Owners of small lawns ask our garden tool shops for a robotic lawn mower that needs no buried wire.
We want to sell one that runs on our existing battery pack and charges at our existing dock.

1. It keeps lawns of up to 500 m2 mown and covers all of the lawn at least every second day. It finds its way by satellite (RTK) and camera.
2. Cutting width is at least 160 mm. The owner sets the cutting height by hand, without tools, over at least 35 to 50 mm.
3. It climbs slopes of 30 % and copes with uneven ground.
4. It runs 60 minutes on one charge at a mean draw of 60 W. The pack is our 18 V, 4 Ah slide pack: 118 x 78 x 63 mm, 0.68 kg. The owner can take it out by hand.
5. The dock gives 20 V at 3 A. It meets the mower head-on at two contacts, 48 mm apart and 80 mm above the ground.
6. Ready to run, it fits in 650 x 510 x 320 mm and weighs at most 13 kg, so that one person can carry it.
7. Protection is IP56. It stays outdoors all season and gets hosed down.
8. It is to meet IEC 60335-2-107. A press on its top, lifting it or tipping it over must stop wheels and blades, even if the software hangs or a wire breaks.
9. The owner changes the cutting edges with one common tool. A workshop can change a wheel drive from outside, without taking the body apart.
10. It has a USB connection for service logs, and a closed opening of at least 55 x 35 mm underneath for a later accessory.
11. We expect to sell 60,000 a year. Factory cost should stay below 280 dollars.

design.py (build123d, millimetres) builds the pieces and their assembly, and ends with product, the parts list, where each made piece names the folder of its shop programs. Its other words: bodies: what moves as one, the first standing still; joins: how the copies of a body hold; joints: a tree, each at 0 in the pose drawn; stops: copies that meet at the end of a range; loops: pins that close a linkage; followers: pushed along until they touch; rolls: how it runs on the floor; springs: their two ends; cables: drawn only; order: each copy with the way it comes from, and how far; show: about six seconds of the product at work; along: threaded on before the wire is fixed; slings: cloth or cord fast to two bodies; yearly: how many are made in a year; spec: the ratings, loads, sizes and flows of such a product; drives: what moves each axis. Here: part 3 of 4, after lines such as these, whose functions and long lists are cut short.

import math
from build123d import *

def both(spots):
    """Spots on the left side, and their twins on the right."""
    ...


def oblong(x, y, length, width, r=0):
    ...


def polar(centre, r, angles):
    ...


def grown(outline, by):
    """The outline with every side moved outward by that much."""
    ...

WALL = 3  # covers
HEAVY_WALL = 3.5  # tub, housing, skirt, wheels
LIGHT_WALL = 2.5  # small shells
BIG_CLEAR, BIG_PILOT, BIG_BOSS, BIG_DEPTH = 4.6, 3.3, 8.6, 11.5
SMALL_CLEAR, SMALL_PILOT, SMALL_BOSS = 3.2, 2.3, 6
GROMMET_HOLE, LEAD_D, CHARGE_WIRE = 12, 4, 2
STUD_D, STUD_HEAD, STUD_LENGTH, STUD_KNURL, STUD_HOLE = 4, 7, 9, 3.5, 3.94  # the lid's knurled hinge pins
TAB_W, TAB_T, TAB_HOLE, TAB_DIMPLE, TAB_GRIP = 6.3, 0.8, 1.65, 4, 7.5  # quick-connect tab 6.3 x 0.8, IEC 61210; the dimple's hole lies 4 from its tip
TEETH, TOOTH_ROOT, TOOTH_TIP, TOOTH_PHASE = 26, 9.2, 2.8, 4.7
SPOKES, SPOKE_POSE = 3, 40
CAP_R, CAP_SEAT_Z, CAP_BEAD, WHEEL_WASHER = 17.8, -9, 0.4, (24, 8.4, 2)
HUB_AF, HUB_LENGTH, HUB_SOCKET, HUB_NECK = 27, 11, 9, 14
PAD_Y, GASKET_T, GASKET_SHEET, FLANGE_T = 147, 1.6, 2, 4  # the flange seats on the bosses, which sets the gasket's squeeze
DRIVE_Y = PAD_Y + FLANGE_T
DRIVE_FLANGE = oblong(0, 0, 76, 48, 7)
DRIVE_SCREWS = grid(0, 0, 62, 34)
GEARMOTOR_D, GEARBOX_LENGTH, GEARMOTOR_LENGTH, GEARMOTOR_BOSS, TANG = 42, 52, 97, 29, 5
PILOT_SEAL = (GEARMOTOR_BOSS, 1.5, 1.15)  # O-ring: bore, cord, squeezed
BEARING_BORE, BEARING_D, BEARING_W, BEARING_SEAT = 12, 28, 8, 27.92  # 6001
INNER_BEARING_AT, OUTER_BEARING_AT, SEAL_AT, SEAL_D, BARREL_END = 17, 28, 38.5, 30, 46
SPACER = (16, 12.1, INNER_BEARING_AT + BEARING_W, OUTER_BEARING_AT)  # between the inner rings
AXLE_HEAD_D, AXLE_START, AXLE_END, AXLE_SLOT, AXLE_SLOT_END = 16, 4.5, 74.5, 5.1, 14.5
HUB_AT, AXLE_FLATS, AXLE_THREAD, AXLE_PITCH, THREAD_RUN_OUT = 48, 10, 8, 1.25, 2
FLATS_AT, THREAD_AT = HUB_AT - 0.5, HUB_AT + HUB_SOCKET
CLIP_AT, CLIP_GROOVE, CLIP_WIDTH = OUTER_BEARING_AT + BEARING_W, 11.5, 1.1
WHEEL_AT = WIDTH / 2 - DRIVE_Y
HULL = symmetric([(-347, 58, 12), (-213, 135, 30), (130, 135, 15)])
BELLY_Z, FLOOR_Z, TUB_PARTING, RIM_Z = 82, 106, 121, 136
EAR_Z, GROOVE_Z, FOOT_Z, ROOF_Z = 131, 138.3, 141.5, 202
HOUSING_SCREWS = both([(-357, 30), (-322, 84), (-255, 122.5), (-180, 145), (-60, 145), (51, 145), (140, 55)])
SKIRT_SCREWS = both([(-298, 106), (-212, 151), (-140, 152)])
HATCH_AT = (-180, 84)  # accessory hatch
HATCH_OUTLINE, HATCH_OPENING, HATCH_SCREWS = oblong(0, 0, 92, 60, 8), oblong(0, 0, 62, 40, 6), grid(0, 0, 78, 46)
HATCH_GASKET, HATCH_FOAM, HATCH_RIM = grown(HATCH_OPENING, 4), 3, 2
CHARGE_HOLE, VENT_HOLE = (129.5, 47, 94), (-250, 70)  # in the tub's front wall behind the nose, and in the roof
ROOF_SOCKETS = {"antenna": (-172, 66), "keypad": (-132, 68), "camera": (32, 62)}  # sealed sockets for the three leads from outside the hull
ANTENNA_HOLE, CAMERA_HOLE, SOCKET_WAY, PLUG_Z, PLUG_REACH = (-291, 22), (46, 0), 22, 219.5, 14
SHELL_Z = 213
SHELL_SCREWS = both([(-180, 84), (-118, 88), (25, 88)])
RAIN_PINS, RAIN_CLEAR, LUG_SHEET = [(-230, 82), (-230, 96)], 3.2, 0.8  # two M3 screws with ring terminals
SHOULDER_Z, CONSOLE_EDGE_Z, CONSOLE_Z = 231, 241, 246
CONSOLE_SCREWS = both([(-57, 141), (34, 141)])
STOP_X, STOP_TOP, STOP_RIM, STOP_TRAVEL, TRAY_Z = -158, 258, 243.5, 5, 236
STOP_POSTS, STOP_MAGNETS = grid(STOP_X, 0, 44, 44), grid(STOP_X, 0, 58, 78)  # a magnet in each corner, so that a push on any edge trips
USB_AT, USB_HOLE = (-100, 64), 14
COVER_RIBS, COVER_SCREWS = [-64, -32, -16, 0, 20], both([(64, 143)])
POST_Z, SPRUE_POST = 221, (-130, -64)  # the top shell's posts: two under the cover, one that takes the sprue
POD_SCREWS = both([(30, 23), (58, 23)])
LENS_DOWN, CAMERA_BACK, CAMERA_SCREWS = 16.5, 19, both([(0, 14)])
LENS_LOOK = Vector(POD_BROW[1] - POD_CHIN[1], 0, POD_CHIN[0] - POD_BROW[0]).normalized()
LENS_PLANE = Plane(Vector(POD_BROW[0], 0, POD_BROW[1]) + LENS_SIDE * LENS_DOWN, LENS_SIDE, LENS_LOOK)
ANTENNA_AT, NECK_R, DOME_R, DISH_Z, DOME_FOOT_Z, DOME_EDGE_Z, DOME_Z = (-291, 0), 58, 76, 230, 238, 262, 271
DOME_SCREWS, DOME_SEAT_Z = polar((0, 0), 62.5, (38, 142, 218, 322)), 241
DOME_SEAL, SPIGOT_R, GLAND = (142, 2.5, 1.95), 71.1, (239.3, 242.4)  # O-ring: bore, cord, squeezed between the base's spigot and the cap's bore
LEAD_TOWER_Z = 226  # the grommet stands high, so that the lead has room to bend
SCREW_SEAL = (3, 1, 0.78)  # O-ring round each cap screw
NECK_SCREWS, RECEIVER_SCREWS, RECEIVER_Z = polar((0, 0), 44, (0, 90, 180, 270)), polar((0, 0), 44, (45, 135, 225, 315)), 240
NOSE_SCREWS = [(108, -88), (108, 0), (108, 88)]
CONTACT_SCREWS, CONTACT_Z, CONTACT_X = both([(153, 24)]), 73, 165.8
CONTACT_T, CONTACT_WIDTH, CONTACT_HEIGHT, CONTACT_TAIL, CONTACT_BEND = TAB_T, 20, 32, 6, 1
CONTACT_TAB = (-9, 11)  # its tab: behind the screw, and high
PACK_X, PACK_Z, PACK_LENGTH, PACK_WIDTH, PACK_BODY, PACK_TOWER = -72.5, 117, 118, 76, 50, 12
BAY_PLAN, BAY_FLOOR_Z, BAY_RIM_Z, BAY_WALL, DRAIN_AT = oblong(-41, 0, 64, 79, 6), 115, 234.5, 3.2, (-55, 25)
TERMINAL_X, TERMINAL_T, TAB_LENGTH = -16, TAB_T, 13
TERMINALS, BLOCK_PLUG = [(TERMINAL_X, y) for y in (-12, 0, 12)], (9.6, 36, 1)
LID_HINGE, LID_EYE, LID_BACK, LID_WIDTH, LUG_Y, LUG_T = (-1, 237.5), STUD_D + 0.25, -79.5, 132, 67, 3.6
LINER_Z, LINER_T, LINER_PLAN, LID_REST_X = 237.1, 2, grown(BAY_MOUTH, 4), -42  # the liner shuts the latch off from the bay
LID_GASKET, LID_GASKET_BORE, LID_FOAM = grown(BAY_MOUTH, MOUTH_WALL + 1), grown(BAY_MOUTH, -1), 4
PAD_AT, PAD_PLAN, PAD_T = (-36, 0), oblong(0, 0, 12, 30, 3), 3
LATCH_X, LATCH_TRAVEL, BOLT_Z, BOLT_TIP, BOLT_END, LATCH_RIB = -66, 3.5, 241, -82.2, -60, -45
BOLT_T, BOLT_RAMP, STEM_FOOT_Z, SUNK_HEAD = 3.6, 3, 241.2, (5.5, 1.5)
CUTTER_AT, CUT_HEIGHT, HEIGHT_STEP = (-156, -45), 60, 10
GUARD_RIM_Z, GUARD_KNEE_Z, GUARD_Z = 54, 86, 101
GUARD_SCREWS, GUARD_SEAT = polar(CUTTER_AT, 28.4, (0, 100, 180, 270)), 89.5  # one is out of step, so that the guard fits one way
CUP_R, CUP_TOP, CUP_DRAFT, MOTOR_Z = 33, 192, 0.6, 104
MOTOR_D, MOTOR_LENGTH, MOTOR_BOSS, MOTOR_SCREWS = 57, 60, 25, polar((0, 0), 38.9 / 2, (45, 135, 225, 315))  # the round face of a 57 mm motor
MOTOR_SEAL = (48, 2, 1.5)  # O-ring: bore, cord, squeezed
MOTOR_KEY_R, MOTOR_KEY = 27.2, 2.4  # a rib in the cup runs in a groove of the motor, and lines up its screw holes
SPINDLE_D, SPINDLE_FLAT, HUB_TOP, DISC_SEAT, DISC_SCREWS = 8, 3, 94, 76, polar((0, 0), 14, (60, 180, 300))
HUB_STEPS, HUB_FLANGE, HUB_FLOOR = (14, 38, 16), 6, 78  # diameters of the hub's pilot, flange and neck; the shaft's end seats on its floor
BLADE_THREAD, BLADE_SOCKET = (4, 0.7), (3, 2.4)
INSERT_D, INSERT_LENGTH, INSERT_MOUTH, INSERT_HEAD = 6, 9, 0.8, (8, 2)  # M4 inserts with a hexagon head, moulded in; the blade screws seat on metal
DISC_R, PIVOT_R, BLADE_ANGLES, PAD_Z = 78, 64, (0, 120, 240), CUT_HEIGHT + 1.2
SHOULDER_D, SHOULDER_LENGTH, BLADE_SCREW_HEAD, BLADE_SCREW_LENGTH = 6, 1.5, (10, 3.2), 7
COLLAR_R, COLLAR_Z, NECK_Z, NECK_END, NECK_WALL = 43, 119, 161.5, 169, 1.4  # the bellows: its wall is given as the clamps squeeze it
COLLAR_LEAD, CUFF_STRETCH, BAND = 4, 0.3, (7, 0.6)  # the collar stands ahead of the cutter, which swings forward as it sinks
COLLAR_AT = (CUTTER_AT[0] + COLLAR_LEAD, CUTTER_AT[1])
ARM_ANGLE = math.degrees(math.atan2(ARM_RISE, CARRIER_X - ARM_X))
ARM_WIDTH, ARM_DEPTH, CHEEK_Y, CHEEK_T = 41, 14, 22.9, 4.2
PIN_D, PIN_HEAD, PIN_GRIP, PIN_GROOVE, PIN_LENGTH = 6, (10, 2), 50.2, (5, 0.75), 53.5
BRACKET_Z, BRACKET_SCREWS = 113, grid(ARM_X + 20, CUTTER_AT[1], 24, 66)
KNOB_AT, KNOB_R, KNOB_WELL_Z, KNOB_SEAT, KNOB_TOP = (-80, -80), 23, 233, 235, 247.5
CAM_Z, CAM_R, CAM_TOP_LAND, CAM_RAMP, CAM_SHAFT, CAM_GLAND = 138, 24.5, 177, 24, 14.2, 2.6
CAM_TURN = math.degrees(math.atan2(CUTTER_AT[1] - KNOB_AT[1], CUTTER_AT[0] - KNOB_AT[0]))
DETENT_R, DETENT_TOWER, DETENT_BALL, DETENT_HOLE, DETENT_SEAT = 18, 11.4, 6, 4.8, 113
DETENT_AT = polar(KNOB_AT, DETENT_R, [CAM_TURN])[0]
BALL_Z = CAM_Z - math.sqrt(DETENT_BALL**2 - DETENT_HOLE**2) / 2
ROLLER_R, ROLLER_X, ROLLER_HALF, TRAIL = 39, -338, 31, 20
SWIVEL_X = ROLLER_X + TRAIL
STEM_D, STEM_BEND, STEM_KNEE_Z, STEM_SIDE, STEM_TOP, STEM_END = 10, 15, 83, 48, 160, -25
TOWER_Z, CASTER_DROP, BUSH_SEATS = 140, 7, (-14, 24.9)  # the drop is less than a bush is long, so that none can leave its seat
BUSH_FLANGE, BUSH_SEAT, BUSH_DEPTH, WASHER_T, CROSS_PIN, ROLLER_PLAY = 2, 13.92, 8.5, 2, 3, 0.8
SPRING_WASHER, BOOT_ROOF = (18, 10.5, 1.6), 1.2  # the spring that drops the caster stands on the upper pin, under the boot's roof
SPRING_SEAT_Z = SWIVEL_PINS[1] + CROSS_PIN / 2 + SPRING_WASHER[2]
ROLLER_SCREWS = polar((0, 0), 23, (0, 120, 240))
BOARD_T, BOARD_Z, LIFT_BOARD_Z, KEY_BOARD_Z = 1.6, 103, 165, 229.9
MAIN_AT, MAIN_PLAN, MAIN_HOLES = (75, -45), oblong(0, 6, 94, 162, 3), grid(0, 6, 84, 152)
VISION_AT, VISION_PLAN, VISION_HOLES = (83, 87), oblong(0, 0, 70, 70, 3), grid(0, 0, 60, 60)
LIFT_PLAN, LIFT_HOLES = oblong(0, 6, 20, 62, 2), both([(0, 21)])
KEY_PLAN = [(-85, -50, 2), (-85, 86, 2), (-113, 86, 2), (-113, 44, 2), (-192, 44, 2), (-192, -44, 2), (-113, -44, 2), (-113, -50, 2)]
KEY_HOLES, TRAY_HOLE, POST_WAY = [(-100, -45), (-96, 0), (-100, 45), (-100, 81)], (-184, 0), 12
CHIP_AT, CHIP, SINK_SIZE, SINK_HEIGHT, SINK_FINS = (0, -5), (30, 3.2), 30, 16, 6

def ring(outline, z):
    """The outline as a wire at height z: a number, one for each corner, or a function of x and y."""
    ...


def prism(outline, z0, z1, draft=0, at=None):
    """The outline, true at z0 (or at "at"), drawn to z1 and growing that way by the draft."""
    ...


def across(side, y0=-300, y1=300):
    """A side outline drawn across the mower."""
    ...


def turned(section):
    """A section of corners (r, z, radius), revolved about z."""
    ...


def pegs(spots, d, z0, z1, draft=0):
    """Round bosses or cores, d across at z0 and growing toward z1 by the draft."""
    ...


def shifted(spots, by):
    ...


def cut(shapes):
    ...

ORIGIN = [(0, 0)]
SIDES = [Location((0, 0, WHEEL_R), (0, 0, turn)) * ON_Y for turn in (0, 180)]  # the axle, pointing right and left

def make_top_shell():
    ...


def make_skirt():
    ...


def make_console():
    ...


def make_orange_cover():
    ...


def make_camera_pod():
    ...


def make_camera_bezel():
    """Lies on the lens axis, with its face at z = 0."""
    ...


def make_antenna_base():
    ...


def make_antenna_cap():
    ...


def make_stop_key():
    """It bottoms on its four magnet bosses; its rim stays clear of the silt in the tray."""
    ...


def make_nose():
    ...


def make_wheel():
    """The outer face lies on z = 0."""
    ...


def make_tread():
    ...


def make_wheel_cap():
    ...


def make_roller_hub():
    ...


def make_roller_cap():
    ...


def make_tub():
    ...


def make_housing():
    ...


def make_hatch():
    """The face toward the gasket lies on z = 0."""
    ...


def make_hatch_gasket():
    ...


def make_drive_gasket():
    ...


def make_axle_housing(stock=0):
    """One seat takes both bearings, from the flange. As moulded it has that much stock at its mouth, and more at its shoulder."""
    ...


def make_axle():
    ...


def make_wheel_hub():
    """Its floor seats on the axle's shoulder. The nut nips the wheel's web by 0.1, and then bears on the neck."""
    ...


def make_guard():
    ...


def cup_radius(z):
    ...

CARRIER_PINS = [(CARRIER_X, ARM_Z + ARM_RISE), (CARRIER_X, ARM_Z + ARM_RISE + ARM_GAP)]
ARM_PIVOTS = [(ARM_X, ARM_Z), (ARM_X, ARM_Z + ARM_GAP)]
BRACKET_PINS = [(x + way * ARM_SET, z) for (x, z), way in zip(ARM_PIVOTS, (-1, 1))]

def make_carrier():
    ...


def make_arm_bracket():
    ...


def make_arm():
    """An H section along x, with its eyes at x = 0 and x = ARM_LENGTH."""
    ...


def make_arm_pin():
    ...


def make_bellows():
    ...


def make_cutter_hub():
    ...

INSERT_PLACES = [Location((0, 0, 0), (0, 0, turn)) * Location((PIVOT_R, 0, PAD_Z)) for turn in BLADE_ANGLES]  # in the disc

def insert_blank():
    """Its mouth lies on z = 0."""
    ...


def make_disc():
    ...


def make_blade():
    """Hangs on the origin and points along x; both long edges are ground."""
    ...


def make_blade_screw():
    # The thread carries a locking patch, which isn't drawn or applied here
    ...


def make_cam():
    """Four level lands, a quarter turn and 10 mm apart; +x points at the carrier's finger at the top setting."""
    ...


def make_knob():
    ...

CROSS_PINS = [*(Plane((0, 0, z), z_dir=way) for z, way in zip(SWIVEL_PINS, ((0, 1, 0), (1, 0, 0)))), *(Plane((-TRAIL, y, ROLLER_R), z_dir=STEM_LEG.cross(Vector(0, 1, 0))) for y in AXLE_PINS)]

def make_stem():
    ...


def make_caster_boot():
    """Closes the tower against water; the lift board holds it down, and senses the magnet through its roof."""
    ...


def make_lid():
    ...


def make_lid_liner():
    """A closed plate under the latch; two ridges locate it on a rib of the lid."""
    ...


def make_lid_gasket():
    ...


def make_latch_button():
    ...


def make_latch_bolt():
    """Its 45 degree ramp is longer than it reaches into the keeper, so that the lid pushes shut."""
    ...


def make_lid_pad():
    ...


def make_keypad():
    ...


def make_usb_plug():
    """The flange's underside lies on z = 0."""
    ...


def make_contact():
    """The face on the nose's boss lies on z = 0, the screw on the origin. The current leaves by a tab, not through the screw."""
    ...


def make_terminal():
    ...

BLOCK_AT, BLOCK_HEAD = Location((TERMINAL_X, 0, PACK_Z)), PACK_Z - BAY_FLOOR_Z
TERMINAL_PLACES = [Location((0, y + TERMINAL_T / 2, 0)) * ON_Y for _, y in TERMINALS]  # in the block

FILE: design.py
def make_terminal_block():
    """Moulded over the three terminals, and cemented into the bay's floor."""
    terminal = make_terminal()
    with BuildPart() as block:
        add([prism(oblong(0, 0, 12, 40, 1.5), -BLOCK_HEAD, 0), prism(oblong(0, 0, *BLOCK_PLUG), -BLOCK_HEAD, -BLOCK_HEAD - 2.4)])
        cut([place * terminal for place in TERMINAL_PLACES])
    return block.part


def stud_section():
    r, head = STUD_D / 2, STUD_HEAD / 2
    return [(0, 2), (head - 0.8, 2), (head, 1.2), (head, 0), (r, 0), (r, 0.5 - STUD_LENGTH), (r - 0.5, -STUD_LENGTH), (0, -STUD_LENGTH)]


def make_stud():
    with BuildPart() as stud:
        add(turned(stud_section()))
    return stud.part


def sink_outline():
    fin, base = 1.5, 3
    pitch = (SINK_SIZE - fin) / (SINK_FINS - 1)
    corners = [(SINK_SIZE / 2, 0), (-SINK_SIZE / 2, 0)]
    for k in range(SINK_FINS):
        u = -SINK_SIZE / 2 + k * pitch
        corners += [(u, base)] * (k > 0) + [(u, SINK_HEIGHT), (u + fin, SINK_HEIGHT)] + [(u + fin, base)] * (k < SINK_FINS - 1)
    return corners[::-1]


def make_heat_sink():
    with BuildPart() as sink:
        with BuildSketch(Plane.YZ):
            Polygon(*sink_outline(), align=None)
        extrude(amount=SINK_SIZE / 2, both=True)
    return sink.part


def bare_board(outline, holes, ways=()):
    with BuildPart() as board:
        add(prism(outline, 0, BOARD_T))
        cut(pegs(holes, SMALL_CLEAR, -1, 3) + pegs(ways, POST_WAY, -1, 3))
    return board.part


def make_main_board():
    return bare_board(MAIN_PLAN, MAIN_HOLES)


def make_vision_board():
    return bare_board(VISION_PLAN, VISION_HOLES)


def make_key_board():
    return bare_board(KEY_PLAN, [*KEY_HOLES, TRAY_HOLE], STOP_POSTS)


def make_lift_board():
    return bare_board(LIFT_PLAN, LIFT_HOLES)


# ---------------------------------------------------------------- bought parts
def tube(outer, inner, z0, z1):
    with BuildPart() as part:
        with BuildSketch(Plane.XY.offset(z0)):
            Circle(outer / 2)
            if inner:
                Circle(inner / 2, mode=Mode.SUBTRACT)
        extrude(amount=z1 - z0)
    return part.part


def pan_screw(d, length, head, high, pointed):
    tip = (0.1 * d, 0.8 * d) if pointed else (0.39 * d, 0.12 * d)
    with BuildPart() as screw:
        add(turned([(0, high), (0.32 * head, high), (head / 2, 0.55 * high), (head / 2, 0), (d / 2, 0), (d / 2, tip[1] - length), (tip[0], -length), (0, -length)]))
        with BuildSketch(Plane.XY.offset(high)):
            Rectangle(d, d / 5)
            Rectangle(d / 5, d)
        extrude(amount=-high / 2, mode=Mode.SUBTRACT)
    return screw.part


def make_big_screw(length=13):  # TAPPING 4.2
    return pan_screw(4.2, length, 8, 3.5, True)


def make_small_screw():  # TAPPING 2.9
    return pan_screw(2.9, 9.5, 5.5, 2.4, True)


def make_sunk_screw(length=8):  # countersunk tapping screw 2.9; the head's face lies on z = 0
    (head, deep), r = SUNK_HEAD, 2.9 / 2
    with BuildPart() as screw:
        add(turned([(0, 0), (head / 2, 0), (head / 2, -0.3), (r, -deep - 0.1), (r, 2.3 - length), (0.3, -length), (0, -length)]))
        with BuildSketch():
            Rectangle(2 * r, 0.6)
            Rectangle(0.6, 2 * r)
        extrude(amount=-1.2, mode=Mode.SUBTRACT)
    return screw.part


CAPTIVE = 1.9  # a spring washer and a 12 mm washer under the head


def make_locking_screw(length):  # ISO 7045 M4 with captive washers; the plain one bears on z = 0
    with BuildPart() as screw:
        add([pan_screw(4, length, 8, 3.1, False).moved(Location((0, 0, CAPTIVE))), tube(7.6, 0, 1, CAPTIVE), tube(12, 0, 0, 1)])
    return screw.part


def make_lock_nut(d=8, flats=13, body=6.8, high=9.2):  # ISO 7040
    with BuildPart() as nut:
        with BuildSketch():
            RegularPolygon(flats / 2, 6, major_radius=False)
        extrude(amount=body)
        add(turned([(0, body), (0.47 * flats, body), (0.4 * flats, high), (0, high)]))
        Hole(d / 2)
    return nut.part


def open_clip(groove, outside, thick, gap):
    with BuildPart() as clip:
        with BuildSketch():
            Circle(outside / 2)
            Circle(groove / 2, mode=Mode.SUBTRACT)
            Rectangle(gap, outside, align=(Align.CENTER, Align.MAX), mode=Mode.SUBTRACT)
        extrude(amount=thick)
    return clip.part


def make_bush():  # flanged sintered bush 10 x 14 x 10
    return turned([(5.03, BUSH_FLANGE), (9, BUSH_FLANGE), (9, 0), (7, 0), (7, -7.6), (6.6, -8), (5.03, -8)])


def make_shaft_seal():  # 12 x 30 x 7
    r = SEAL_D / 2
    return turned([(r - 0.3, 0), (r, 0.6), (r, 6.4), (r - 0.5, 7), (8, 7), (7.6, 5), (5.9, 2), (7.6, 0.4), (8.6, 0.4), (9.4, 2.2), (9, 5), (r - 2, 5), (r - 2, 0)])


def push_in(bore=0, spots=ORIGIN, panel=WALL):
    """Flange, neck and barb of a rubber seal for a hole in a panel, with its bores stretched over their leads; the flange's underside lies on z = 0."""
    r = GROMMET_HOLE / 2 + 0.6
    with BuildPart() as seal:
        add(turned([(0, 2), (8, 2, 0.8), (8, 0), (r, 0), (r, -panel), (r + 0.6, -panel), (r - 0.9, -panel - 2), (0, -panel - 2)]))
        if bore:
            cut(pegs(spots, bore, -panel - 2, 2))
    return seal.part


def make_insert():  # its mouth takes the run-out of the screw's thread
    r = BLADE_THREAD[0] / 2
    with BuildPart() as insert:
        add(insert_blank())
        cut(turned([(0, 0), (r + 0.15, 0), (r + 0.15, INSERT_MOUTH - 0.15), (r, INSERT_MOUTH), (r, INSERT_LENGTH), (0, INSERT_LENGTH)]))
    return insert.part


def make_drain_grommet():
    """A grommet 12 x 8 for a 3 mm panel, with a duckbill: water runs out, and no jet gets in."""
    bill = lambda wall, end: across([(-4 - wall, -WALL - 2, 0), (-4 - wall, -WALL - 5, 0), (-0.1 - wall / 2, end, 0), (0.1 + wall / 2, end, 0), (4 + wall, -WALL - 5, 0), (4 + wall, -WALL - 2, 0)])
    with BuildPart() as grommet:
        add(turned([(4, 2, 0.4), (8, 2, 0.8), (8, 0), (6.2, 0), (6.2, -WALL), (8, -WALL), (8, -WALL - 2, 0.8), (4, -WALL - 2)]))
        add((bill(1.4, -16) & tube(10.6, 0, -16, -WALL - 2)) - (bill(0, -16) & tube(8, 0, -16, -WALL - 2)))
    return grommet.part


EXTERNAL_CIRCLIP_T = 1  # ring thickness
EXTERNAL_CIRCLIP_LUG = 3.3  # height of the lugs, across the ring
EXTERNAL_CIRCLIP_B = 1.8  # ring's width opposite the gap
EXTERNAL_CIRCLIP_HOLE = 1.7  # plier holes
EXTERNAL_CIRCLIP_WIDE = 3.4  # width of a lug, along the ring
EXTERNAL_CIRCLIP_GROOVE = 11.5  # groove diameter
EXTERNAL_CIRCLIP_GAP = 3.3  # gap between the lugs, fitted


def make_external_circlip_ring():
    inner = EXTERNAL_CIRCLIP_GROOVE / 2  # it sits on the groove's floor
    across = EXTERNAL_CIRCLIP_GAP / 2 + EXTERNAL_CIRCLIP_WIDE / 2  # from the middle to a plier hole
    with BuildPart() as ring:
        with BuildSketch() as flat:
            with Locations((0, 0.2 * EXTERNAL_CIRCLIP_B)):
                Circle(inner + 0.8 * EXTERNAL_CIRCLIP_B)  # off centre: the ring thins towards its lugs
            with Locations((-across, -0.6 * inner), (across, -0.6 * inner)):
                Rectangle(EXTERNAL_CIRCLIP_WIDE, inner + EXTERNAL_CIRCLIP_LUG, align=(Align.CENTER, Align.MAX))
            Circle(inner + EXTERNAL_CIRCLIP_LUG, mode=Mode.INTERSECT)
            Circle(inner, mode=Mode.SUBTRACT)
            Rectangle(EXTERNAL_CIRCLIP_GAP, inner + 2 * EXTERNAL_CIRCLIP_LUG, align=(Align.CENTER, Align.MAX), mode=Mode.SUBTRACT)
            fillet(flat.vertices(), 0.15 * EXTERNAL_CIRCLIP_B)
            down = math.sqrt((inner + EXTERNAL_CIRCLIP_LUG - EXTERNAL_CIRCLIP_HOLE) ** 2 - across**2)
            with Locations((-across, -down), (across, -down)):
                Circle(EXTERNAL_CIRCLIP_HOLE / 2, mode=Mode.SUBTRACT)  # for the pliers
        extrude(amount=EXTERNAL_CIRCLIP_T)
    return ring.part


def make_o_ring(bore, cord):
    with BuildPart() as o_ring:
        Torus((bore + cord) / 2, cord / 2)
    return o_ring.part


def make_housing_seal():
    path = ring(grown(HULL, -1.2), (RIM_Z + GROOVE_Z) / 2)
    with BuildPart() as cord:
        with BuildSketch(Plane(path.position_at(0), z_dir=path.tangent_at(0))):
            Circle(1.5)
        sweep(path=path)
    return cord.part


def make_band_clamp(r):  # stepless ear clamp, drawn pinched tight
    width, thick = BAND
    with BuildPart() as clamp:
        add(tube(2 * (r + thick), 2 * r, 0, width))
        add(prism(oblong(0, r + 2.2, 9, 3.8, 1.5), 0, width) - prism(oblong(0, r + 2.2, 9 - 2 * thick, 3.8 - 2 * thick, 0.9), 0, width))
    return clamp.part


def make_gearmotor():
    """Brushless motor and planetary gearbox; the flange's outer face lies on z = 0."""
    r, back = GEARMOTOR_D / 2, -FLANGE_T - GEARMOTOR_LENGTH
    joint = -FLANGE_T - GEARBOX_LENGTH
    with BuildPart() as case:
        add(turned([(0, 3.8), (GEARMOTOR_BOSS / 2, 3.8), (GEARMOTOR_BOSS / 2, -1), (r, -1), (r, joint + 1), (r - 0.6, joint + 1), (r - 0.6, joint), (r - 0.1, joint),
                    (r - 0.1, back + 14), (r - 1, back + 14), (r - 1, back, 2), (0, back)]))
        add([prism(DRIVE_FLANGE, -FLANGE_T, 0), tube(BEARING_D - 0.6, BEARING_D - 3.6, 3, INNER_BEARING_AT - 0.2)])  # its sleeve backs the inner bearing
        cut(pegs(DRIVE_SCREWS, BIG_CLEAR, -5, 1) + pegs(ORIGIN, 10.1, -20, 4))
    return case.part


def make_gearmotor_shaft():
    with BuildPart() as shaft:
        add(tube(10, 0, -20, AXLE_SLOT_END - 0.5))
        cut([prism(oblong(0, side * (TANG / 2 + 2), 12, 4), AXLE_START - 0.5, 20) for side in (1, -1)])
    return shaft.part


def make_blade_motor():
    """The mounting face lies on z = 0, the shaft points down."""
    r = MOTOR_D / 2
    with BuildPart() as case:
        add(turned([(0, -WALL), (MOTOR_BOSS / 2, -WALL), (MOTOR_BOSS / 2, 0), (r, 0), (r, 10), (r - 0.5, 10), (r - 0.5, MOTOR_LENGTH - 12), (r, MOTOR_LENGTH - 12),
                    (r, MOTOR_LENGTH, 2), (0, MOTOR_LENGTH)]))
        cut(pegs(MOTOR_SCREWS, 4, -1, 9) + pegs(ORIGIN, SPINDLE_D + 0.1, -4, 50))
        cut(prism(oblong(0.3 - MOTOR_KEY_R - 2, 0, 4, MOTOR_KEY + 0.2), -1, MOTOR_LENGTH + 1))
    return case.part


SPINDLE_END = HUB_FLOOR - MOTOR_Z

def make_blade_motor_shaft():
    with BuildPart() as shaft:
        add(tube(SPINDLE_D, 0, SPINDLE_END, 50))
        cut([prism(oblong(SPINDLE_FLAT + 2, 0, 4, 10), SPINDLE_END - 1, HUB_TOP + 1 - MOTOR_Z), *pegs(ORIGIN, 4, SPINDLE_END - 1, SPINDLE_END + 12)])
    return shaft.part


def make_battery():
    front = PACK_X + PACK_BODY
    with BuildPart() as pack:
        add(prism(oblong(PACK_X + PACK_BODY / 2, 0, PACK_BODY, PACK_WIDTH + 2, 9), PACK_Z, PACK_Z + PACK_LENGTH))
        fillet(pack.edges().group_by(Axis.Z)[-1], 4)
        add(prism(oblong(front + 2, 0, 5, 40.6), PACK_Z, PACK_Z + 96))  # between the rails
        add(prism(oblong(front + 8.4, 0, PACK_TOWER - 3.6, 49.4, 1), PACK_Z, PACK_Z + 96))
        cut([prism(oblong(x, y, 10, TERMINAL_T), PACK_Z - 1, PACK_Z + 16) for x, y in TERMINALS])  # spring contacts
    return pack.part


def make_receiver():
    """Stacked patch antenna on its ground plane, with the RTK receiver under a can."""
    with BuildPart() as unit:
        add(tube(104, 0, 0, BOARD_T))
        add([prism(oblong(0, 0, 50, 50, 5), BOARD_T, 9), prism(oblong(0, 0, 38, 38, 4), 9, 15), prism(oblong(0, 4, 40, 48, 2), -5, 0)])
        cut(pegs(RECEIVER_SCREWS, SMALL_CLEAR, -1, 3))
    return unit.part


def make_camera():
    """A sealed case with two ears, the lens barrel in front and its lead at the back."""
    back = -CAMERA_BACK
    with BuildPart() as camera:
        add(prism(oblong(0, 0, 9, 36, 3), back - BOARD_T, back))
        add([prism(oblong(0, 0, 20, 20, 2), back - BOARD_T - 4, back + 10), *pegs(ORIGIN, 14, back + 10, -1.8)])
        cut(pegs(CAMERA_SCREWS, SMALL_CLEAR, back - 3, back + 1))
    return camera.part


def make_vision_chip():
    """A module with half holes round its edge, under a screening can."""
    size, high = CHIP
    with BuildPart() as chip:
        add([prism(oblong(0, 0, size, size), 0, 1), prism(oblong(0, 0, size - 2.4, size - 2.4, 1), 1, high)])
    return chip.part


def make_ring_terminal():
    with BuildPart() as lug:
        add([tube(6, 0, 0, LUG_SHEET), prism(oblong(4.5, 0, 6, 3), 0, LUG_SHEET), Solid.make_cylinder(1.3, 5, Plane((6, 0, 1.35), z_dir=(1, 0, 0)))])
        cut(pegs(ORIGIN, RAIN_CLEAR, -1, 2))
    return lug.part


FLAG_WIRE = (12, 10.5)  # where the wire leaves a receptacle


def make_receptacle():
    """Insulated flag receptacle for a quick-connect tab; its mouth lies on z = 0 and looks down, and its wire leaves along x."""
    reach, high = FLAG_WIRE
    with BuildPart() as receptacle:
        add([prism(oblong(0, 0, 9.4, 4.6, 1), 0, high + 2.5), Solid.make_cylinder(2.1, reach, Plane((0, 0, high), z_dir=(1, 0, 0)))])
        cut(prism(oblong(0, 0, TAB_W + 0.1, TAB_T - 0.03), 0, TAB_GRIP))
    return receptacle.part


SOCKET_FLATS, SOCKET_FLANGE, SOCKET_NOSE, SOCKET_TAIL = 17, 3, (10, 13), 11


def socket_hexagon():
    return [(*corner, 0.8) for corner in polar((0, 0), SOCKET_FLATS / math.sqrt(3), range(0, 360, 60))]


def make_roof_socket():
    """Its flange, with a seal in its underside, lies on z = 0."""
    with BuildPart() as socket:
        add([prism(socket_hexagon(), 0, SOCKET_FLANGE), tube(SOCKET_NOSE[0], 0, 0, SOCKET_NOSE[1]), tube(GROMMET_HOLE, 0, -SOCKET_TAIL, 0)])
    return socket.part


def make_socket_nut():
    with BuildPart() as nut:
        add(prism(socket_hexagon(), 0, SOCKET_FLANGE))
        cut(pegs(ORIGIN, GROMMET_HOLE, -1, 4))
    return nut.part


def make_lead_plug():
    """An angled plug that pushes onto a roof socket, drawn in the socket's frame; its lead leaves along x."""
    high = PLUG_Z - ROOF_Z
    with BuildPart() as plug:
        add([turned([(0, SOCKET_FLANGE), (7.5, SOCKET_FLANGE), (7.5, high + 4.5, 2), (0, high + 4.5)]), Solid.make_cylinder(3.6, PLUG_REACH, Plane((0, 0, high), z_dir=(1, 0, 0)))])
        cut(pegs(ORIGIN, SOCKET_NOSE[0] - 0.06, 0, SOCKET_NOSE[1] + 0.2))
    return plug.part


def make_detent_ball():
    with BuildPart() as ball:
        Sphere(DETENT_BALL / 2)
    return ball.part


# Coil springs: wire, outside diameter, active coils, free length, fitted length
STOP_SPRING = (0.7, 10, 6, 24, STOP_TOP - LIGHT_WALL - TRAY_Z)
DETENT_SPRING = (0.6, 5.6, 12, 27, round(BALL_Z - DETENT_SEAT - math.sqrt(DETENT_BALL**2 - 4.4**2) / 2, 2))
LATCH_SPRING = (0.4, 3.6, 12, 20, LATCH_RIB - BOLT_END)
CASTER_SPRING = (0.8, 14, 6, 20, round(LIFT_BOARD_Z - BOOT_ROOF - SPRING_SEAT_Z, 2))


def coil(wire, outer, coils, free, fitted):
    return tube(outer, outer - 2 * wire, 0, fitted)


def make_stop_spring():
    return coil(*STOP_SPRING)


def make_detent_spring():
    return coil(*DETENT_SPRING)


def make_caster_spring():
    return coil(*CASTER_SPRING)


def make_latch_spring():
    return coil(*LATCH_SPRING)


# ---------------------------------------------------------------- places
def upright(spots, z):
    return [Location((x, y, z)) for x, y in spots]


def inverted(spots, z):
    return [Location((x, y, z), (180, 0, 0)) for x, y in spots]


def on_axles(z, turn=0):
    """Right, then left: that far outward from the gearmotor's flange."""
    return [side * Location((0, 0, DRIVE_Y + z), (0, 0, turn)) for side in SIDES]


def put(part, places):
    return [place * part for place in places]


def copies(name, count, first=1):
    return [f"{name}-{k}" for k in range(first, first + count)]


HERE = Location()
CUTTER = Location((*CUTTER_AT, 0))
KNOB = Location((*KNOB_AT, 0), (0, 0, CAM_TURN))
CASTER = Location((SWIVEL_X, 0, 0))
ROLLER = Location((ROLLER_X, 0, ROLLER_R), (-90, 0, 0))
ANTENNA = Location((*ANTENNA_AT, 0))
LENS = Location(LENS_PLANE)
PIVOTS = [CUTTER * Location((0, 0, 0), (0, 0, turn)) * Location((PIVOT_R, 0, 0)) for turn in BLADE_ANGLES]
ARM_PINS = [Location((x, CUTTER_AT[1] + CHEEK_Y + CHEEK_T / 2, z), (-90, 0, 0)) for x, z in BRACKET_PINS + CARRIER_PINS]
BOARD_TOP = BOARD_Z + BOARD_T
PROCESSOR_AT = shifted([CHIP_AT], VISION_AT)[0]
BLADE_Z = PAD_Z - SHOULDER_LENGTH
RECEPTACLES = [Location((x, y, PACK_Z - TAB_LENGTH + TAB_GRIP), (180, 0, 0)) for x, y in TERMINALS]
RECEPTACLES += [Location((x + CONTACT_TAB[0] - TAB_T / 2, y, CONTACT_Z + CONTACT_TAB[1] - TAB_GRIP), (0, 0, 90)) for x, y in CONTACT_SCREWS]
PLUGS = [Location((*at, ROOF_Z), (0, 0, turn)) for at, turn in zip(ROOF_SOCKETS.values(), (180, -90, -90))]

if __name__ == "__main__":
    big, small = make_big_screw(), make_small_screw()
    bush, washer, magnet = make_bush(), tube(20, 10.5, 0, WASHER_T), tube(6, 0, 0, 3)
    stud, o_ring_14 = make_stud(), make_o_ring(14, 2)
    inner_ring, outer_ring = tube(17.1, BEARING_BORE, 0, BEARING_W), tube(BEARING_D, 17.3, 0, BEARING_W)
    bearing_places = [place for pair in zip(on_axles(INNER_BEARING_AT), on_axles(OUTER_BEARING_AT)) for place in pair]
    assembly = Compound(children=[
        HERE * make_tub(),  # Chassis tub-1
        HERE * make_housing_seal(),  # Housing seal-1
        HERE * make_housing(),  # Upper housing-1
        *put(big, upright(HOUSING_SCREWS, EAR_Z + WALL)),  # Housing screw
        *put(make_roof_socket(), upright(ROOF_SOCKETS.values(), ROOF_Z)),  # Roof socket
        *put(make_socket_nut(), inverted(ROOF_SOCKETS.values(), ROOF_Z - WALL)),  # Socket nut
        *put(make_lead_plug(), PLUGS),  # Lead plug
        Location((*ANTENNA_HOLE, LEAD_TOWER_Z)) * push_in(LEAD_D),  # Grommet-1
        Location(CHARGE_HOLE, (0, 90, 0)) * push_in(CHARGE_WIRE, both([(0, CHARGE_WIRE)]), HEAVY_WALL),  # Twin grommet-1
        Location((*DRAIN_AT, FLOOR_Z + WALL)) * make_drain_grommet(),  # Drain grommet-1
        Location((*VENT_HOLE, ROOF_Z)) * push_in(),  # Vent-1
        Location((*HATCH_AT, FLOOR_Z - (HATCH_RIM + HATCH_FOAM) / 2)) * make_hatch_gasket(),  # Hatch gasket-1
        Location((*HATCH_AT, FLOOR_Z - HATCH_RIM)) * make_hatch(),  # Hatch-1
        *put(make_big_screw(16), inverted(shifted(HATCH_SCREWS, HATCH_AT), FLOOR_Z - HATCH_RIM - WALL)),  # Hatch screw
        HERE * make_skirt(),  # Skirt-1
        *put(big, inverted(SKIRT_SCREWS, TUB_PARTING - WALL)),  # Skirt screw
        HERE * make_top_shell(),  # Top shell-1
        *put(big, upright(SHELL_SCREWS, SHELL_Z)),  # Shell screw
        *put(pan_screw(3, 10, 5.6, 2.4, False), upright(RAIN_PINS, SHELL_Z)),  # Rain pin
        *put(make_ring_terminal(), inverted(RAIN_PINS, SHELL_Z - WALL)),  # Ring terminal
        *put(make_lock_nut(3, 5.5, 2.4, 4), inverted(RAIN_PINS, SHELL_Z - WALL - LUG_SHEET)),  # Rain nut
        HERE * make_console(),  # Console-1
        *put(big, upright(CONSOLE_SCREWS, SHELL_Z + WALL)),  # Console screw
        HERE * make_orange_cover(),  # Orange cover-1
        *put(big, inverted(COVER_SCREWS, POST_Z - WALL)),  # Cover screw
        HERE * make_nose(),  # Nose-1
        *put(big, inverted(NOSE_SCREWS, BELLY_Z - WALL)),  # Nose screw
        *put(make_contact(), upright(CONTACT_SCREWS, CONTACT_Z)),  # Charge contact
        *put(make_receptacle(), RECEPTACLES),  # Receptacle
        *put(big, inverted(CONTACT_SCREWS, CONTACT_Z - CONTACT_T)),  # Contact screw
        HERE * make_camera_pod(),  # Camera pod-1
        *put(big, inverted(POD_SCREWS, SHOULDER_Z - WALL)),  # Pod screw
        LENS * make_camera_bezel(),  # Camera bezel-1
        LENS * tube(18, 0, -1.2, -0.1),  # Camera window-1
        LENS * Location((0, 0, -LIGHT_WALL - 1.2)) * o_ring_14,  # Lens O-ring-1
        LENS * make_camera(),  # Camera-1
        *put(small, [LENS * place for place in inverted(CAMERA_SCREWS, -CAMERA_BACK - BOARD_T)]),  # Camera screw
        ANTENNA * make_antenna_base(),  # Antenna base-1
        ANTENNA * make_antenna_cap(),  # Antenna cap-1
        Location((*ANTENNA_AT, sum(GLAND) / 2)) * make_o_ring(*DOME_SEAL[:2]),  # Antenna O-ring-1
        *put(make_o_ring(*SCREW_SEAL[:2]), upright(shifted(DOME_SCREWS, ANTENNA_AT), DOME_SEAT_Z - SCREW_SEAL[2] / 2)),  # Screw O-ring
        Location((*ANTENNA_AT, RECEIVER_Z)) * make_receiver(),  # RTK receiver-1
        *put(small, upright(shifted(RECEIVER_SCREWS, ANTENNA_AT), RECEIVER_Z + BOARD_T)),  # Receiver screw
        *put(small, inverted(shifted(DOME_SCREWS, ANTENNA_AT), DOME_SEAT_Z - LIGHT_WALL)),  # Cap screw
        *put(big, inverted(shifted(NECK_SCREWS, ANTENNA_AT), SHELL_Z - WALL)),  # Antenna screw
        HERE * make_stop_key(),  # Stop key-1
        *put(make_stop_spring(), upright(STOP_POSTS, TRAY_Z)),  # Stop spring
        *put(tube(9, 3.2, 0, 0.8), inverted(STOP_POSTS, TRAY_Z - LIGHT_WALL)),  # Stop washer
        *put(small, inverted(STOP_POSTS, TRAY_Z - LIGHT_WALL - 0.8)),  # Stop screw
        *put(magnet, upright(STOP_MAGNETS, TRAY_Z + STOP_TRAVEL + 0.3) + upright([(SWIVEL_X, 0)], STEM_TOP)),  # Magnet
        HERE * make_keypad(),  # Keypad-1
        Location((0, 0, KEY_BOARD_Z)) * make_key_board(),  # Key board-1
        *put(small, inverted([*KEY_HOLES, TRAY_HOLE], KEY_BOARD_Z)),  # Key board screw
        Location((*USB_AT, CONSOLE_Z)) * make_usb_plug(),  # USB cover-1
        HERE * make_battery(),  # Battery-1
        *put(make_terminal(), [BLOCK_AT * place for place in TERMINAL_PLACES]),  # Battery terminal
        BLOCK_AT * make_terminal_block(),  # Terminal block-1
        HERE * make_lid(),  # Battery lid-1
        *put(stud, [Location((LID_HINGE[0], -side * (LUG_Y + LUG_T + 0.05), LID_HINGE[1]), (side * 90, 0, 0)) for side in (1, -1)]),  # Lid pin
        HERE * make_lid_liner(),  # Lid liner-1
        Location((0, 0, LINER_Z - LID_FOAM)) * make_lid_gasket(),  # Lid gasket-1
        Location((*PAD_AT, LINER_Z - PAD_T)) * make_lid_pad(),  # Lid pad-1
        HERE * make_latch_button(),  # Latch button-1
        HERE * make_latch_bolt(),  # Latch bolt-1
        inverted([(LATCH_X, 0)], BOLT_Z - BOLT_T / 2)[0] * make_sunk_screw(),  # Latch screw-1
        Location((BOLT_END, 0, BOLT_Z), (0, 90, 0)) * make_latch_spring(),  # Latch spring-1
        Location((*MAIN_AT, BOARD_Z)) * make_main_board(),  # Main board-1
        Location((*VISION_AT, BOARD_Z)) * make_vision_board(),  # Vision board-1
        Location((*PROCESSOR_AT, BOARD_TOP)) * make_vision_chip(),  # Vision processor-1
        Location((*PROCESSOR_AT, BOARD_TOP + CHIP[1])) * make_heat_sink(),  # Heat sink-1
        Location((SWIVEL_X, 0, LIFT_BOARD_Z)) * make_lift_board(),  # Lift board-1
        *put(small, upright(shifted(MAIN_HOLES, MAIN_AT) + shifted(VISION_HOLES, VISION_AT), BOARD_TOP) + upright(shifted(LIFT_HOLES, (SWIVEL_X, 0)), LIFT_BOARD_Z + BOARD_T)),  # Board screw
        *put(make_drive_gasket(), on_axles(-FLANGE_T - (GASKET_T + GASKET_SHEET) / 2)),  # Drive gasket
        *put(make_gearmotor(), on_axles(0)),  # Gearmotor
        *put(make_gearmotor_shaft(), on_axles(0, SPOKE_POSE)),  # Gearmotor shaft
        *put(make_o_ring(*PILOT_SEAL[:2]), on_axles(PILOT_SEAL[2] / 2)),  # Pilot O-ring
        *put(make_axle_housing(), on_axles(0)),  # Axle housing
        *put(make_big_screw(19), [side * place for side in on_axles(0) for place in upright(DRIVE_SCREWS, FLANGE_T)]),  # Drive screw
        *put(outer_ring, bearing_places),  # Bearing outer ring
        *put(inner_ring, bearing_places),  # Bearing inner ring
        *put(tube(*SPACER), on_axles(0)),  # Bearing spacer
        *put(make_axle(), on_axles(0, SPOKE_POSE)),  # Axle
        *put(make_external_circlip_ring(), on_axles(CLIP_AT)),  # Axle circlip
        *put(make_shaft_seal(), on_axles(SEAL_AT)),  # Axle seal
        *put(make_wheel_hub(), on_axles(HUB_AT, SPOKE_POSE)),  # Wheel hub
        *put(make_wheel(), on_axles(WHEEL_AT, SPOKE_POSE)),  # Wheel
        *put(make_tread(), on_axles(WHEEL_AT, SPOKE_POSE + TOOTH_PHASE)),  # Tread
        *put(tube(*WHEEL_WASHER[:2], 0, WHEEL_WASHER[2]), on_axles(HUB_AT + HUB_LENGTH + HEAVY_WALL)),  # Wheel washer
        *put(make_lock_nut(), on_axles(HUB_AT + HUB_LENGTH + HEAVY_WALL + WHEEL_WASHER[2])),  # Wheel nut
        *put(make_wheel_cap(), on_axles(WHEEL_AT)),  # Wheel cap
        HERE * make_arm_bracket(),  # Arm bracket-1
        *put(big, upright(BRACKET_SCREWS, BRACKET_Z + WALL)),  # Bracket screw
        *put(make_arm(), [Location(((x + pin_x) / 2, CUTTER_AT[1], z), (0, -ARM_ANGLE, 0)) for (x, z), (pin_x, _) in zip(ARM_PIVOTS, BRACKET_PINS)]),  # Deck arm
        *put(make_arm_pin(), ARM_PINS),  # Arm pin
        *put(open_clip(PIN_GROOVE[0], 11, 0.7, 4.1), [pin * Location((0, 0, -PIN_GRIP - 0.72), (0, 0, 180)) for pin in ARM_PINS]),  # Pin clip
        HERE * make_carrier(),  # Motor carrier-1
        CUTTER * make_bellows(),  # Bellows-1
        Location((*COLLAR_AT, COLLAR_Z - BAND[0] - 0.5)) * make_band_clamp(COLLAR_R + NECK_WALL),  # Lower tie-1
        Location((*CUTTER_AT, NECK_END - BAND[0] + 0.8)) * make_band_clamp(cup_radius(NECK_END) + NECK_WALL),  # Upper tie-1
        Location((*CUTTER_AT, MOTOR_Z - MOTOR_SEAL[2] / 2)) * make_o_ring(*MOTOR_SEAL[:2]),  # Motor O-ring-1
        Location((*CUTTER_AT, MOTOR_Z)) * make_blade_motor(),  # Blade motor-1
        Location((*CUTTER_AT, MOTOR_Z)) * make_blade_motor_shaft(),  # Blade motor shaft-1
        HERE * make_guard(),  # Blade guard-1
        *put(big, inverted(GUARD_SCREWS, GUARD_SEAT - WALL)),  # Guard screw
        *put(make_locking_screw(12), inverted(shifted(MOTOR_SCREWS, CUTTER_AT), GUARD_Z)),  # Motor screw
        CUTTER * make_cutter_hub(),  # Cutter hub-1
        inverted([CUTTER_AT], DISC_SEAT - WALL)[0] * make_locking_screw(14),  # Hub screw-1
        CUTTER * make_disc(),  # Blade disc-1
        *put(make_locking_screw(10), inverted(shifted(DISC_SCREWS, CUTTER_AT), DISC_SEAT - WALL)),  # Disc screw
        *put(make_insert(), [CUTTER * place for place in INSERT_PLACES]),  # Disc insert
        *put(make_blade(), [pivot * Location((0, 0, BLADE_Z)) for pivot in PIVOTS]),  # Blade
        *put(make_blade_screw(), [pivot * inverted(ORIGIN, PAD_Z)[0] for pivot in PIVOTS]),  # Blade screw
        KNOB * make_cam(),  # Height cam-1
        Location((*KNOB_AT, SHELL_Z - WALL - CAM_GLAND / 2)) * o_ring_14,  # Cam O-ring-1
        KNOB * make_knob(),  # Height knob-1
        Location((*KNOB_AT, KNOB_SEAT + LIGHT_WALL)) * small,  # Knob screw-1
        Location((*DETENT_AT, DETENT_SEAT)) * make_detent_spring(),  # Detent spring-1
        Location((*DETENT_AT, BALL_Z)) * make_detent_ball(),  # Detent ball-1
        CASTER * make_stem(),  # Caster stem-1
        *put(bush, [CASTER * inverted(ORIGIN, FLOOR_Z)[0], CASTER * upright(ORIGIN, TOWER_Z)[0],
                    ROLLER * inverted(ORIGIN, BUSH_SEATS[0])[0], ROLLER * upright(ORIGIN, BUSH_SEATS[1])[0]]),  # Caster bush
        *put(washer, [CASTER * inverted(ORIGIN, FLOOR_Z - BUSH_FLANGE)[0],
                      ROLLER * inverted(ORIGIN, BUSH_SEATS[0] - BUSH_FLANGE - ROLLER_PLAY)[0], ROLLER * upright(ORIGIN, BUSH_SEATS[1] + BUSH_FLANGE)[0]]),  # Caster washer
        *put(tube(CROSS_PIN, 1.8, -7, 7), [CASTER * Location(plane) for plane in CROSS_PINS]),  # Caster pin
        CASTER * tube(*SPRING_WASHER[:2], SPRING_SEAT_Z - SPRING_WASHER[2], SPRING_SEAT_Z),  # Spring seat-1
        Location((SWIVEL_X, 0, SPRING_SEAT_Z)) * make_caster_spring(),  # Caster spring-1
        CASTER * make_caster_boot(),  # Caster boot-1
        ROLLER * make_roller_hub(),  # Roller hub-1
        ROLLER * make_roller_cap(),  # Roller cap-1
        *put(small, [ROLLER * place for place in upright(ROLLER_SCREWS, LIGHT_WALL)]),  # Roller screw
    ])

# ---------------------------------------------------------------- product
GREY, BLACK, ORANGE = "#464544 plastic", "#2a2a2a plastic", "#f58220 plastic"
GEARMOTOR = "brushless planetary gear motor 42 mm, 18 V 20 W, 120:1, 30 rpm, 3 N m, Hall sensors, flanged, with a plug at the back"
BEARING = "ball bearing 6001-2RS, 12 x 28 x 8"
BLADE_MOTOR = "brushless motor 57 mm, 18 V 60 W, 2800 rpm, 0.2 N m, Hall sensors, 608 bearings, closed face with shaft seal"


def made(name, material, finish, **more):
    return {name: {"folder": name.lower().replace(" ", "_"), "material": material, "finish": finish, **more}}


def unit(name, bought, material, finish, grams, **more):
    return {name: {"bought": bought, "material": material, "finish": finish, "grams": grams, **more}}


def standard(bought, *names):
    return {name: {"bought": bought} for name in names}


def thread(male, d, pitch, spots, z0, z1):
    return [{"male": male, "d": d, "pitch": pitch, "from": [x, y, z0], "to": [x, y, z1]} for x, y in spots]


def locking_screw(length, *names):
    bought, threads = f"pan head screw M4 x {length} with captive spring washer and 12 mm washer, stainless", thread(True, 4, 0.7, ORIGIN, 0, CAPTIVE - length)
    return {name: unit(name, bought, "stainless steel 304", "stainless steel", 3, threads=threads)[name] for name in names}


PIECES = {
    **made("Chassis tub", "ABS", BLACK), **made("Upper housing", "ABS", GREY), **made("Hatch", "ABS", BLACK),
    **made("Top shell", "ASA", GREY), **made("Console", "ASA", GREY), **made("Orange cover", "ASA", ORANGE), **made("Skirt", "ASA", GREY), **made("Nose", "ASA", GREY),
    **made("Camera pod", "ASA", GREY), **made("Camera bezel", "ASA", BLACK), **made("Antenna base", "ASA", GREY), **made("Antenna cap", "ASA", "white plastic"),
    **made("Stop key", "ASA", "#e8202e plastic"), **made("Keypad", "silicone", "light grey rubber"), **made("USB cover", "rubber EPDM", "black rubber"),
    **made("Battery lid", "ASA", GREY), **made("Latch button", "ASA", ORANGE), **made("Latch bolt", "acetal (POM)", BLACK), **made("Lid pad", "foam", "black foam"),
    **made("Lid liner", "ASA", GREY),
    **made("Wheel", "PP-GF30", "#3a3a3a plastic"), **made("Tread", "TPE", "#3a3a3a plastic"), **made("Wheel cap", "PP", "#3a3a3a plastic"),
    **made("Wheel hub", "sintered stainless steel", "steel"), **made("Axle housing", "PA6-GF30", BLACK),
    **made("Axle", "stainless steel 303", "stainless steel", threads=thread(True, AXLE_THREAD, AXLE_PITCH, ORIGIN, THREAD_AT + THREAD_RUN_OUT, AXLE_END)),
    **made("Drive gasket", "rubber EPDM", "black rubber"), **made("Caster boot", "rubber EPDM", "black rubber"),
    **made("Hatch gasket", "foam", "black foam"), **made("Lid gasket", "foam", "black foam"),  # closed-cell EPDM sponge
    **made("Arm bracket", "PA6-GF30", BLACK), **made("Deck arm", "PA6-GF30", BLACK), **made("Arm pin", "cold-heading steel C10C", "zinc steel"),
    **made("Motor carrier", "PP-GF30", BLACK), **made("Bellows", "rubber EPDM", "black rubber"), **made("Blade guard", "PP-GF30", BLACK),
    **made("Cutter hub", "sintered stainless steel", "steel", threads=thread(False, 4, 0.7, DISC_SCREWS, DISC_SEAT, DISC_SEAT + HUB_FLANGE)),
    **made("Blade disc", "PA6-GF30", BLACK), **made("Blade", "stainless steel 420", "stainless steel"),
    **made("Blade screw", "stainless steel 304", "stainless steel", threads=thread(True, *BLADE_THREAD, ORIGIN, -BLADE_THREAD[1], -BLADE_SCREW_LENGTH)),
    **made("Height cam", "acetal (POM)", "white plastic"), **made("Height knob", "ASA", BLACK),
    **made("Caster stem", "steel C45", "zinc steel"), **made("Roller hub", "PP", "#3a3838 plastic"), **made("Roller cap", "PP", "#3a3838 plastic"),
    **made("Charge contact", "brass C260", "nickel"), **made("Battery terminal", "brass C260", "tin"), **made("Terminal block", "ABS V0", BLACK),
    **made("Lid pin", "stainless steel 304", "stainless steel", folder="stud"), **made("Caster spring", "stainless steel 304", "stainless steel"),
    **made("Stop spring", "stainless steel 304", "stainless steel"), **made("Detent spring", "stainless steel 304", "stainless steel"), **made("Latch spring", "stainless steel 304", "stainless steel"),
    **made("Heat sink", "aluminium 6063-T6", "aluminium"),
    **made("Main board", "FR4", "green"), **made("Vision board", "FR4", "green"), **made("Key board", "FR4", "green"), **made("Lift board", "FR4", "green"),
    **unit("Gearmotor", GEARMOTOR, "steel and zinc", "grey zinc steel", 780), **unit("Gearmotor shaft", GEARMOTOR, "steel C45", "steel", 18),
    **unit("Blade motor", BLADE_MOTOR, "steel and aluminium", "black paint", 720, threads=thread(False, 4, 0.7, MOTOR_SCREWS, 0, 9)),
    **unit("Blade motor shaft", BLADE_MOTOR, "steel C45", "steel", 30, threads=thread(False, 4, 0.7, ORIGIN, SPINDLE_END, SPINDLE_END + 12)),
    **unit("Battery", "lithium-ion slide battery pack 18 V 4 Ah, 5S2P, with protection board and thermistor", "ABS and cells", BLACK, 680),
    **unit("RTK receiver", "multiband GNSS RTK antenna and receiver module, 5 V 0.6 W", "ceramic and FR4", "ivory ceramic", 160),
    **unit("Camera", "wide-angle HD camera with M12 lens, in a sealed case with a potted lead, 3.3 V 0.4 W", "ABS and glass", BLACK, 14),
    **unit("Camera window", "glass window 18 x 1.1", "glass", "clear", 0.7),
    **unit("Vision processor", "vision system-on-module 30 x 30, 88 half holes: processor with NPU, memory, flash, clock and its own converters, 5 V 1.5 W", "FR4 and tinplate", "nickel", 5),
    **unit("Housing seal", "silicone sealing cord 3 mm, 30 Shore A, spliced ring", "silicone", "green rubber", 11),
    **unit("Grommet", "push-in cable seal for a 12 mm hole in a 3 mm panel, for a 4 mm cable", "rubber", "black rubber", 1, flexible=True),
    **unit("Twin grommet", "push-in cable seal for a 12 mm hole in a 3.5 mm panel, for two 2 mm wires", "rubber", "black rubber", 1, flexible=True),
    **unit("Roof socket", "sealed panel socket M12 x 1, IP67, 12 ways, coded, with its seal and a potted lead", "PA6 and brass", BLACK, 5,
           threads=thread(True, GROMMET_HOLE, 1, ORIGIN, -1, -SOCKET_TAIL)),
    **unit("Socket nut", "panel nut M12 x 1, 17 across flats", "PA6", BLACK, 0.5, threads=thread(False, GROMMET_HOLE, 1, ORIGIN, 0, SOCKET_FLANGE)),
    **unit("Lead plug", "angled push-on plug, IP67, 12 ways, coded, moulded onto its lead", "TPU and brass", BLACK, 5),
    **unit("Receptacle", "insulated flag receptacle 6.3 x 0.8", "brass and nylon", "blue plastic", 1.2),
    **unit("Drain grommet", "duckbill drain grommet for a 12 mm hole, 12 x 8, 3 mm panel", "rubber", "black rubber", 1.3, flexible=True),
    **unit("Vent", "push-in membrane vent for a 12 mm hole", "rubber", "black rubber", 1.3, flexible=True),
    **unit("Axle seal", "rotary shaft seal 12 x 30 x 7, type A, nbr", "rubber", "black rubber", 7),
    **unit("Axle circlip", "shaft circlip DIN 471 12 x 1, groove 11.5 x 1.1", "spring steel", "blackened spring steel", 0.5, flexible=True),
    **unit("Wheel washer", "large or penny washer ISO7093 M8, 24 x 2, zinc steel", "mild steel", "zinc steel", 6),
    **unit("Stop washer", "large or penny washer ISO7093 M3, 9 x 0.8, zinc steel", "mild steel", "zinc steel", 0.3),
    **unit("Caster bush", "flanged sintered bush 10 x 14 x 10, flange 18 x 2", "sintered bronze SINT-A50, oil-soaked", "bronze, brass-coloured", 6.5),
    **unit("Caster pin", "slotted spring pin ISO 8752 3 x 14, stainless", "stainless spring steel 301", "stainless steel", 0.5),  # drawn as fitted, without its slot
    **unit("Bearing outer ring", BEARING, "bearing steel 100Cr6", "steel", 14), **unit("Bearing inner ring", BEARING, "bearing steel 100Cr6", "steel", 7),
    **unit("Bearing spacer", "spacer ring 12 x 16 x 3", "mild steel", "steel", 2), **unit("Spring seat", "small washer ISO7092 M10, 18 x 1.6, zinc steel", "mild steel", "zinc steel", 2),
    **unit("Lower tie", "open stepless ear clamp 7 x 0.6 for 89 mm, stainless, wrapped round and pinched", "stainless steel 304", "stainless steel", 10, flexible=True),
    **unit("Upper tie", "open stepless ear clamp 7 x 0.6 for 70 mm, stainless, wrapped round and pinched", "stainless steel 304", "stainless steel", 8, flexible=True),
    **unit("Ring terminal", "bare ring terminal 0.5 mm2, M3", "copper", "tin", 0.4),

    **unit("Rain pin", "pan head screw ISO 7045 M3 x 10, stainless", "stainless steel 304", "stainless steel", 0.9, threads=thread(True, 3, 0.5, ORIGIN, 0, -10)),
    **unit("Rain nut", "lock nut ISO 10511 M3, stainless", "stainless steel 304", "stainless steel", 0.5, threads=thread(False, 3, 0.5, ORIGIN, 0, 4)),
    # All tapping screws are stainless thread-forming ones for plastics
    **standard("TAPPING 4.2x13", "Housing screw", "Skirt screw", "Shell screw", "Console screw", "Cover screw", "Nose screw", "Contact screw",
               "Pod screw", "Antenna screw", "Bracket screw", "Guard screw"),
    **standard("TAPPING 2.9x9.5", "Camera screw", "Receiver screw", "Cap screw", "Stop screw", "Key board screw", "Board screw", "Knob screw", "Roller screw"),
    **standard("TAPPING 4.2x16", "Hatch screw"), **standard("TAPPING 4.2x19", "Drive screw"),
    **unit("Latch screw", "countersunk tapping screw 2.9 x 8, stainless", "stainless steel 304", "stainless steel", 0.4, threads=thread(True, 2.9, -1.1, ORIGIN, -1.6, -8)),
    **locking_screw(14, "Hub screw"), **locking_screw(12, "Motor screw"), **locking_screw(10, "Disc screw"),
    **unit("Disc insert", "mould-in insert M4 x 9, 6 across, with a hexagon head and a counterbored mouth", "brass", "brass", 1.6,
           threads=thread(False, *BLADE_THREAD, ORIGIN, INSERT_MOUTH, INSERT_LENGTH)),
    **standard("ISO7040 M8", "Wheel nut"), **standard("ISO7089 M10", "Caster washer"),
    **standard("DIN6799 5", "Pin clip"), **standard("BALL 6", "Detent ball"), **standard("MAGNET 6x3", "Magnet"),
    **standard("ORING 142x2.5", "Antenna O-ring"), **standard("ORING 14x2", "Cam O-ring", "Lens O-ring"), **standard("ORING 3x1", "Screw O-ring"),
    **standard("ORING 29x1.5", "Pilot O-ring"), **standard("ORING 48x2", "Motor O-ring"),
}

UP, DOWN, FORE, AFT, LEFT, RIGHT = (0, 0, 1), (0, 0, -1), (1, 0, 0), (-1, 0, 0), (0, 1, 0), (0, -1, 0)


def step(names, way=None, travel=30, **more):
    return {"put": [names] if isinstance(names, str) else names, **({"from": way, "travel": travel} if way else {}), **more}


def group(name, way, travel, *steps, **more):
    return [{"group": name, "steps": list(steps)}, step("@" + name, way, travel, **more)]


def wheel_body(k):
    names = ("Gearmotor shaft", "Axle", "Bearing spacer", "Axle circlip", "Wheel hub", "Wheel", "Tread", "Wheel washer", "Wheel nut", "Wheel cap")
    return [f"{name}-{k}" for name in names] + copies("Bearing inner ring", 2, 2 * k - 1)


def bearing(k):
    return [f"Bearing outer ring-{k}", f"Bearing inner ring-{k}"]


def drive_steps(k, out, back):
    # No bearing is pressed through its balls: one goes into the housing and one onto the axle; then one ram bears on the axle's head and
    # the inner bearing's outer ring, while a sleeve through the seal's seat backs the outer bearing's inner ring
    return [step(f"Drive gasket-{k}", out, 20), step([f"Gearmotor-{k}", f"Gearmotor shaft-{k}"], out, 120), step(f"Pilot O-ring-{k}", out),
            *group(f"axle unit {k}", out, 40, step(f"Axle housing-{k}"), step(bearing(2 * k), back, 50),
                   *group(f"axle {k}", back, 90, step(f"Axle-{k}"), step(bearing(2 * k - 1), out, 70), step(f"Bearing spacer-{k}", out, 60)),
                   step(f"Axle circlip-{k}", out, 50), step(f"Axle seal-{k}", out, 50)),
            step(copies("Drive screw", 4, 4 * k - 3), out, 70)]


def wheel_steps(k, out):
    return [step(f"Wheel hub-{k}", out, 40), *group(f"wheel {k}", out, 60, step(f"Wheel-{k}"), step(f"Tread-{k}", in_place="poured")),
            step(f"Wheel washer-{k}", out), step(f"Wheel nut-{k}", out), step(f"Wheel cap-{k}", out)]


def pinned(k):
    return [step(f"Arm pin-{k}", LEFT, 60), step(f"Pin clip-{k}", UP, 15)]


LOOK = tuple(LENS_LOOK)
BEHIND_LENS = tuple(-LENS_LOOK)
ACROSS_AXLE = tuple(CROSS_PINS[2].z_dir)
ORDER = [
    step("Chassis tub-1"), step("Caster bush-1", DOWN), step("Caster bush-2", UP, 40), step("Twin grommet-1", FORE), step("Drain grommet-1", UP, 60),
    step("Hatch gasket-1", DOWN), step("Hatch-1", DOWN), step(copies("Hatch screw", 4), DOWN),
    step("Detent spring-1", UP, 50), step("Detent ball-1", UP), step("Height cam-1", UP), step("Bellows-1", UP, 50), step("Lower tie-1", in_place="tied"),
    *group("linkage", UP, 150, step("Arm bracket-1"), step(copies("Deck arm", 2), FORE, 40), *pinned(1), *pinned(2),
           *group("cutter motor", FORE, 30, step("Motor carrier-1"), step("Motor O-ring-1", UP, 100), step(["Blade motor-1", "Blade motor shaft-1"], UP, 120), step(copies("Motor screw", 4), DOWN)),
           *pinned(3), *pinned(4)),
    step(copies("Bracket screw", 4), UP, 90), step("Upper tie-1", in_place="tied"), step("Blade guard-1", DOWN, 50), step(copies("Guard screw", 4), DOWN, 80),
    *drive_steps(1, RIGHT, LEFT), *drive_steps(2, LEFT, RIGHT),
    *group("caster", DOWN, 110, step("Caster stem-1"), step("Caster pin-1", RIGHT), step("Caster pin-4", ACROSS_AXLE), step("Caster washer-1", UP, 70), step("Caster washer-3", RIGHT, 60),
           *group("roller hub", RIGHT, 70, step("Roller hub-1"), step("Caster bush-3", RIGHT), step("Caster bush-4", LEFT)),
           step("Caster washer-2", RIGHT), step("Caster pin-3", ACROSS_AXLE, 50), step("Roller cap-1", RIGHT), step(copies("Roller screw", 3), LEFT, 38)),
    step("Caster pin-2", FORE, 20), step("Spring seat-1", UP), step("Magnet-5", UP), step("Caster spring-1", UP), step("Caster boot-1", UP, 40), step("Lift board-1", UP), step("Main board-1", UP, 60),
    *group("vision", UP, 60, step("Vision board-1"), step("Vision processor-1", UP), step("Heat sink-1", UP)), step(copies("Board screw", 10), UP, 60),
    *group("nose", DOWN, 60, step("Nose-1"), *(part for k in (1, 2) for part in group(f"contact {k}", DOWN, 50, step(f"Charge contact-{k}"), step(f"Receptacle-{k + 3}", UP))),
           step(copies("Contact screw", 2), DOWN)),
    step(copies("Nose screw", 3), DOWN),
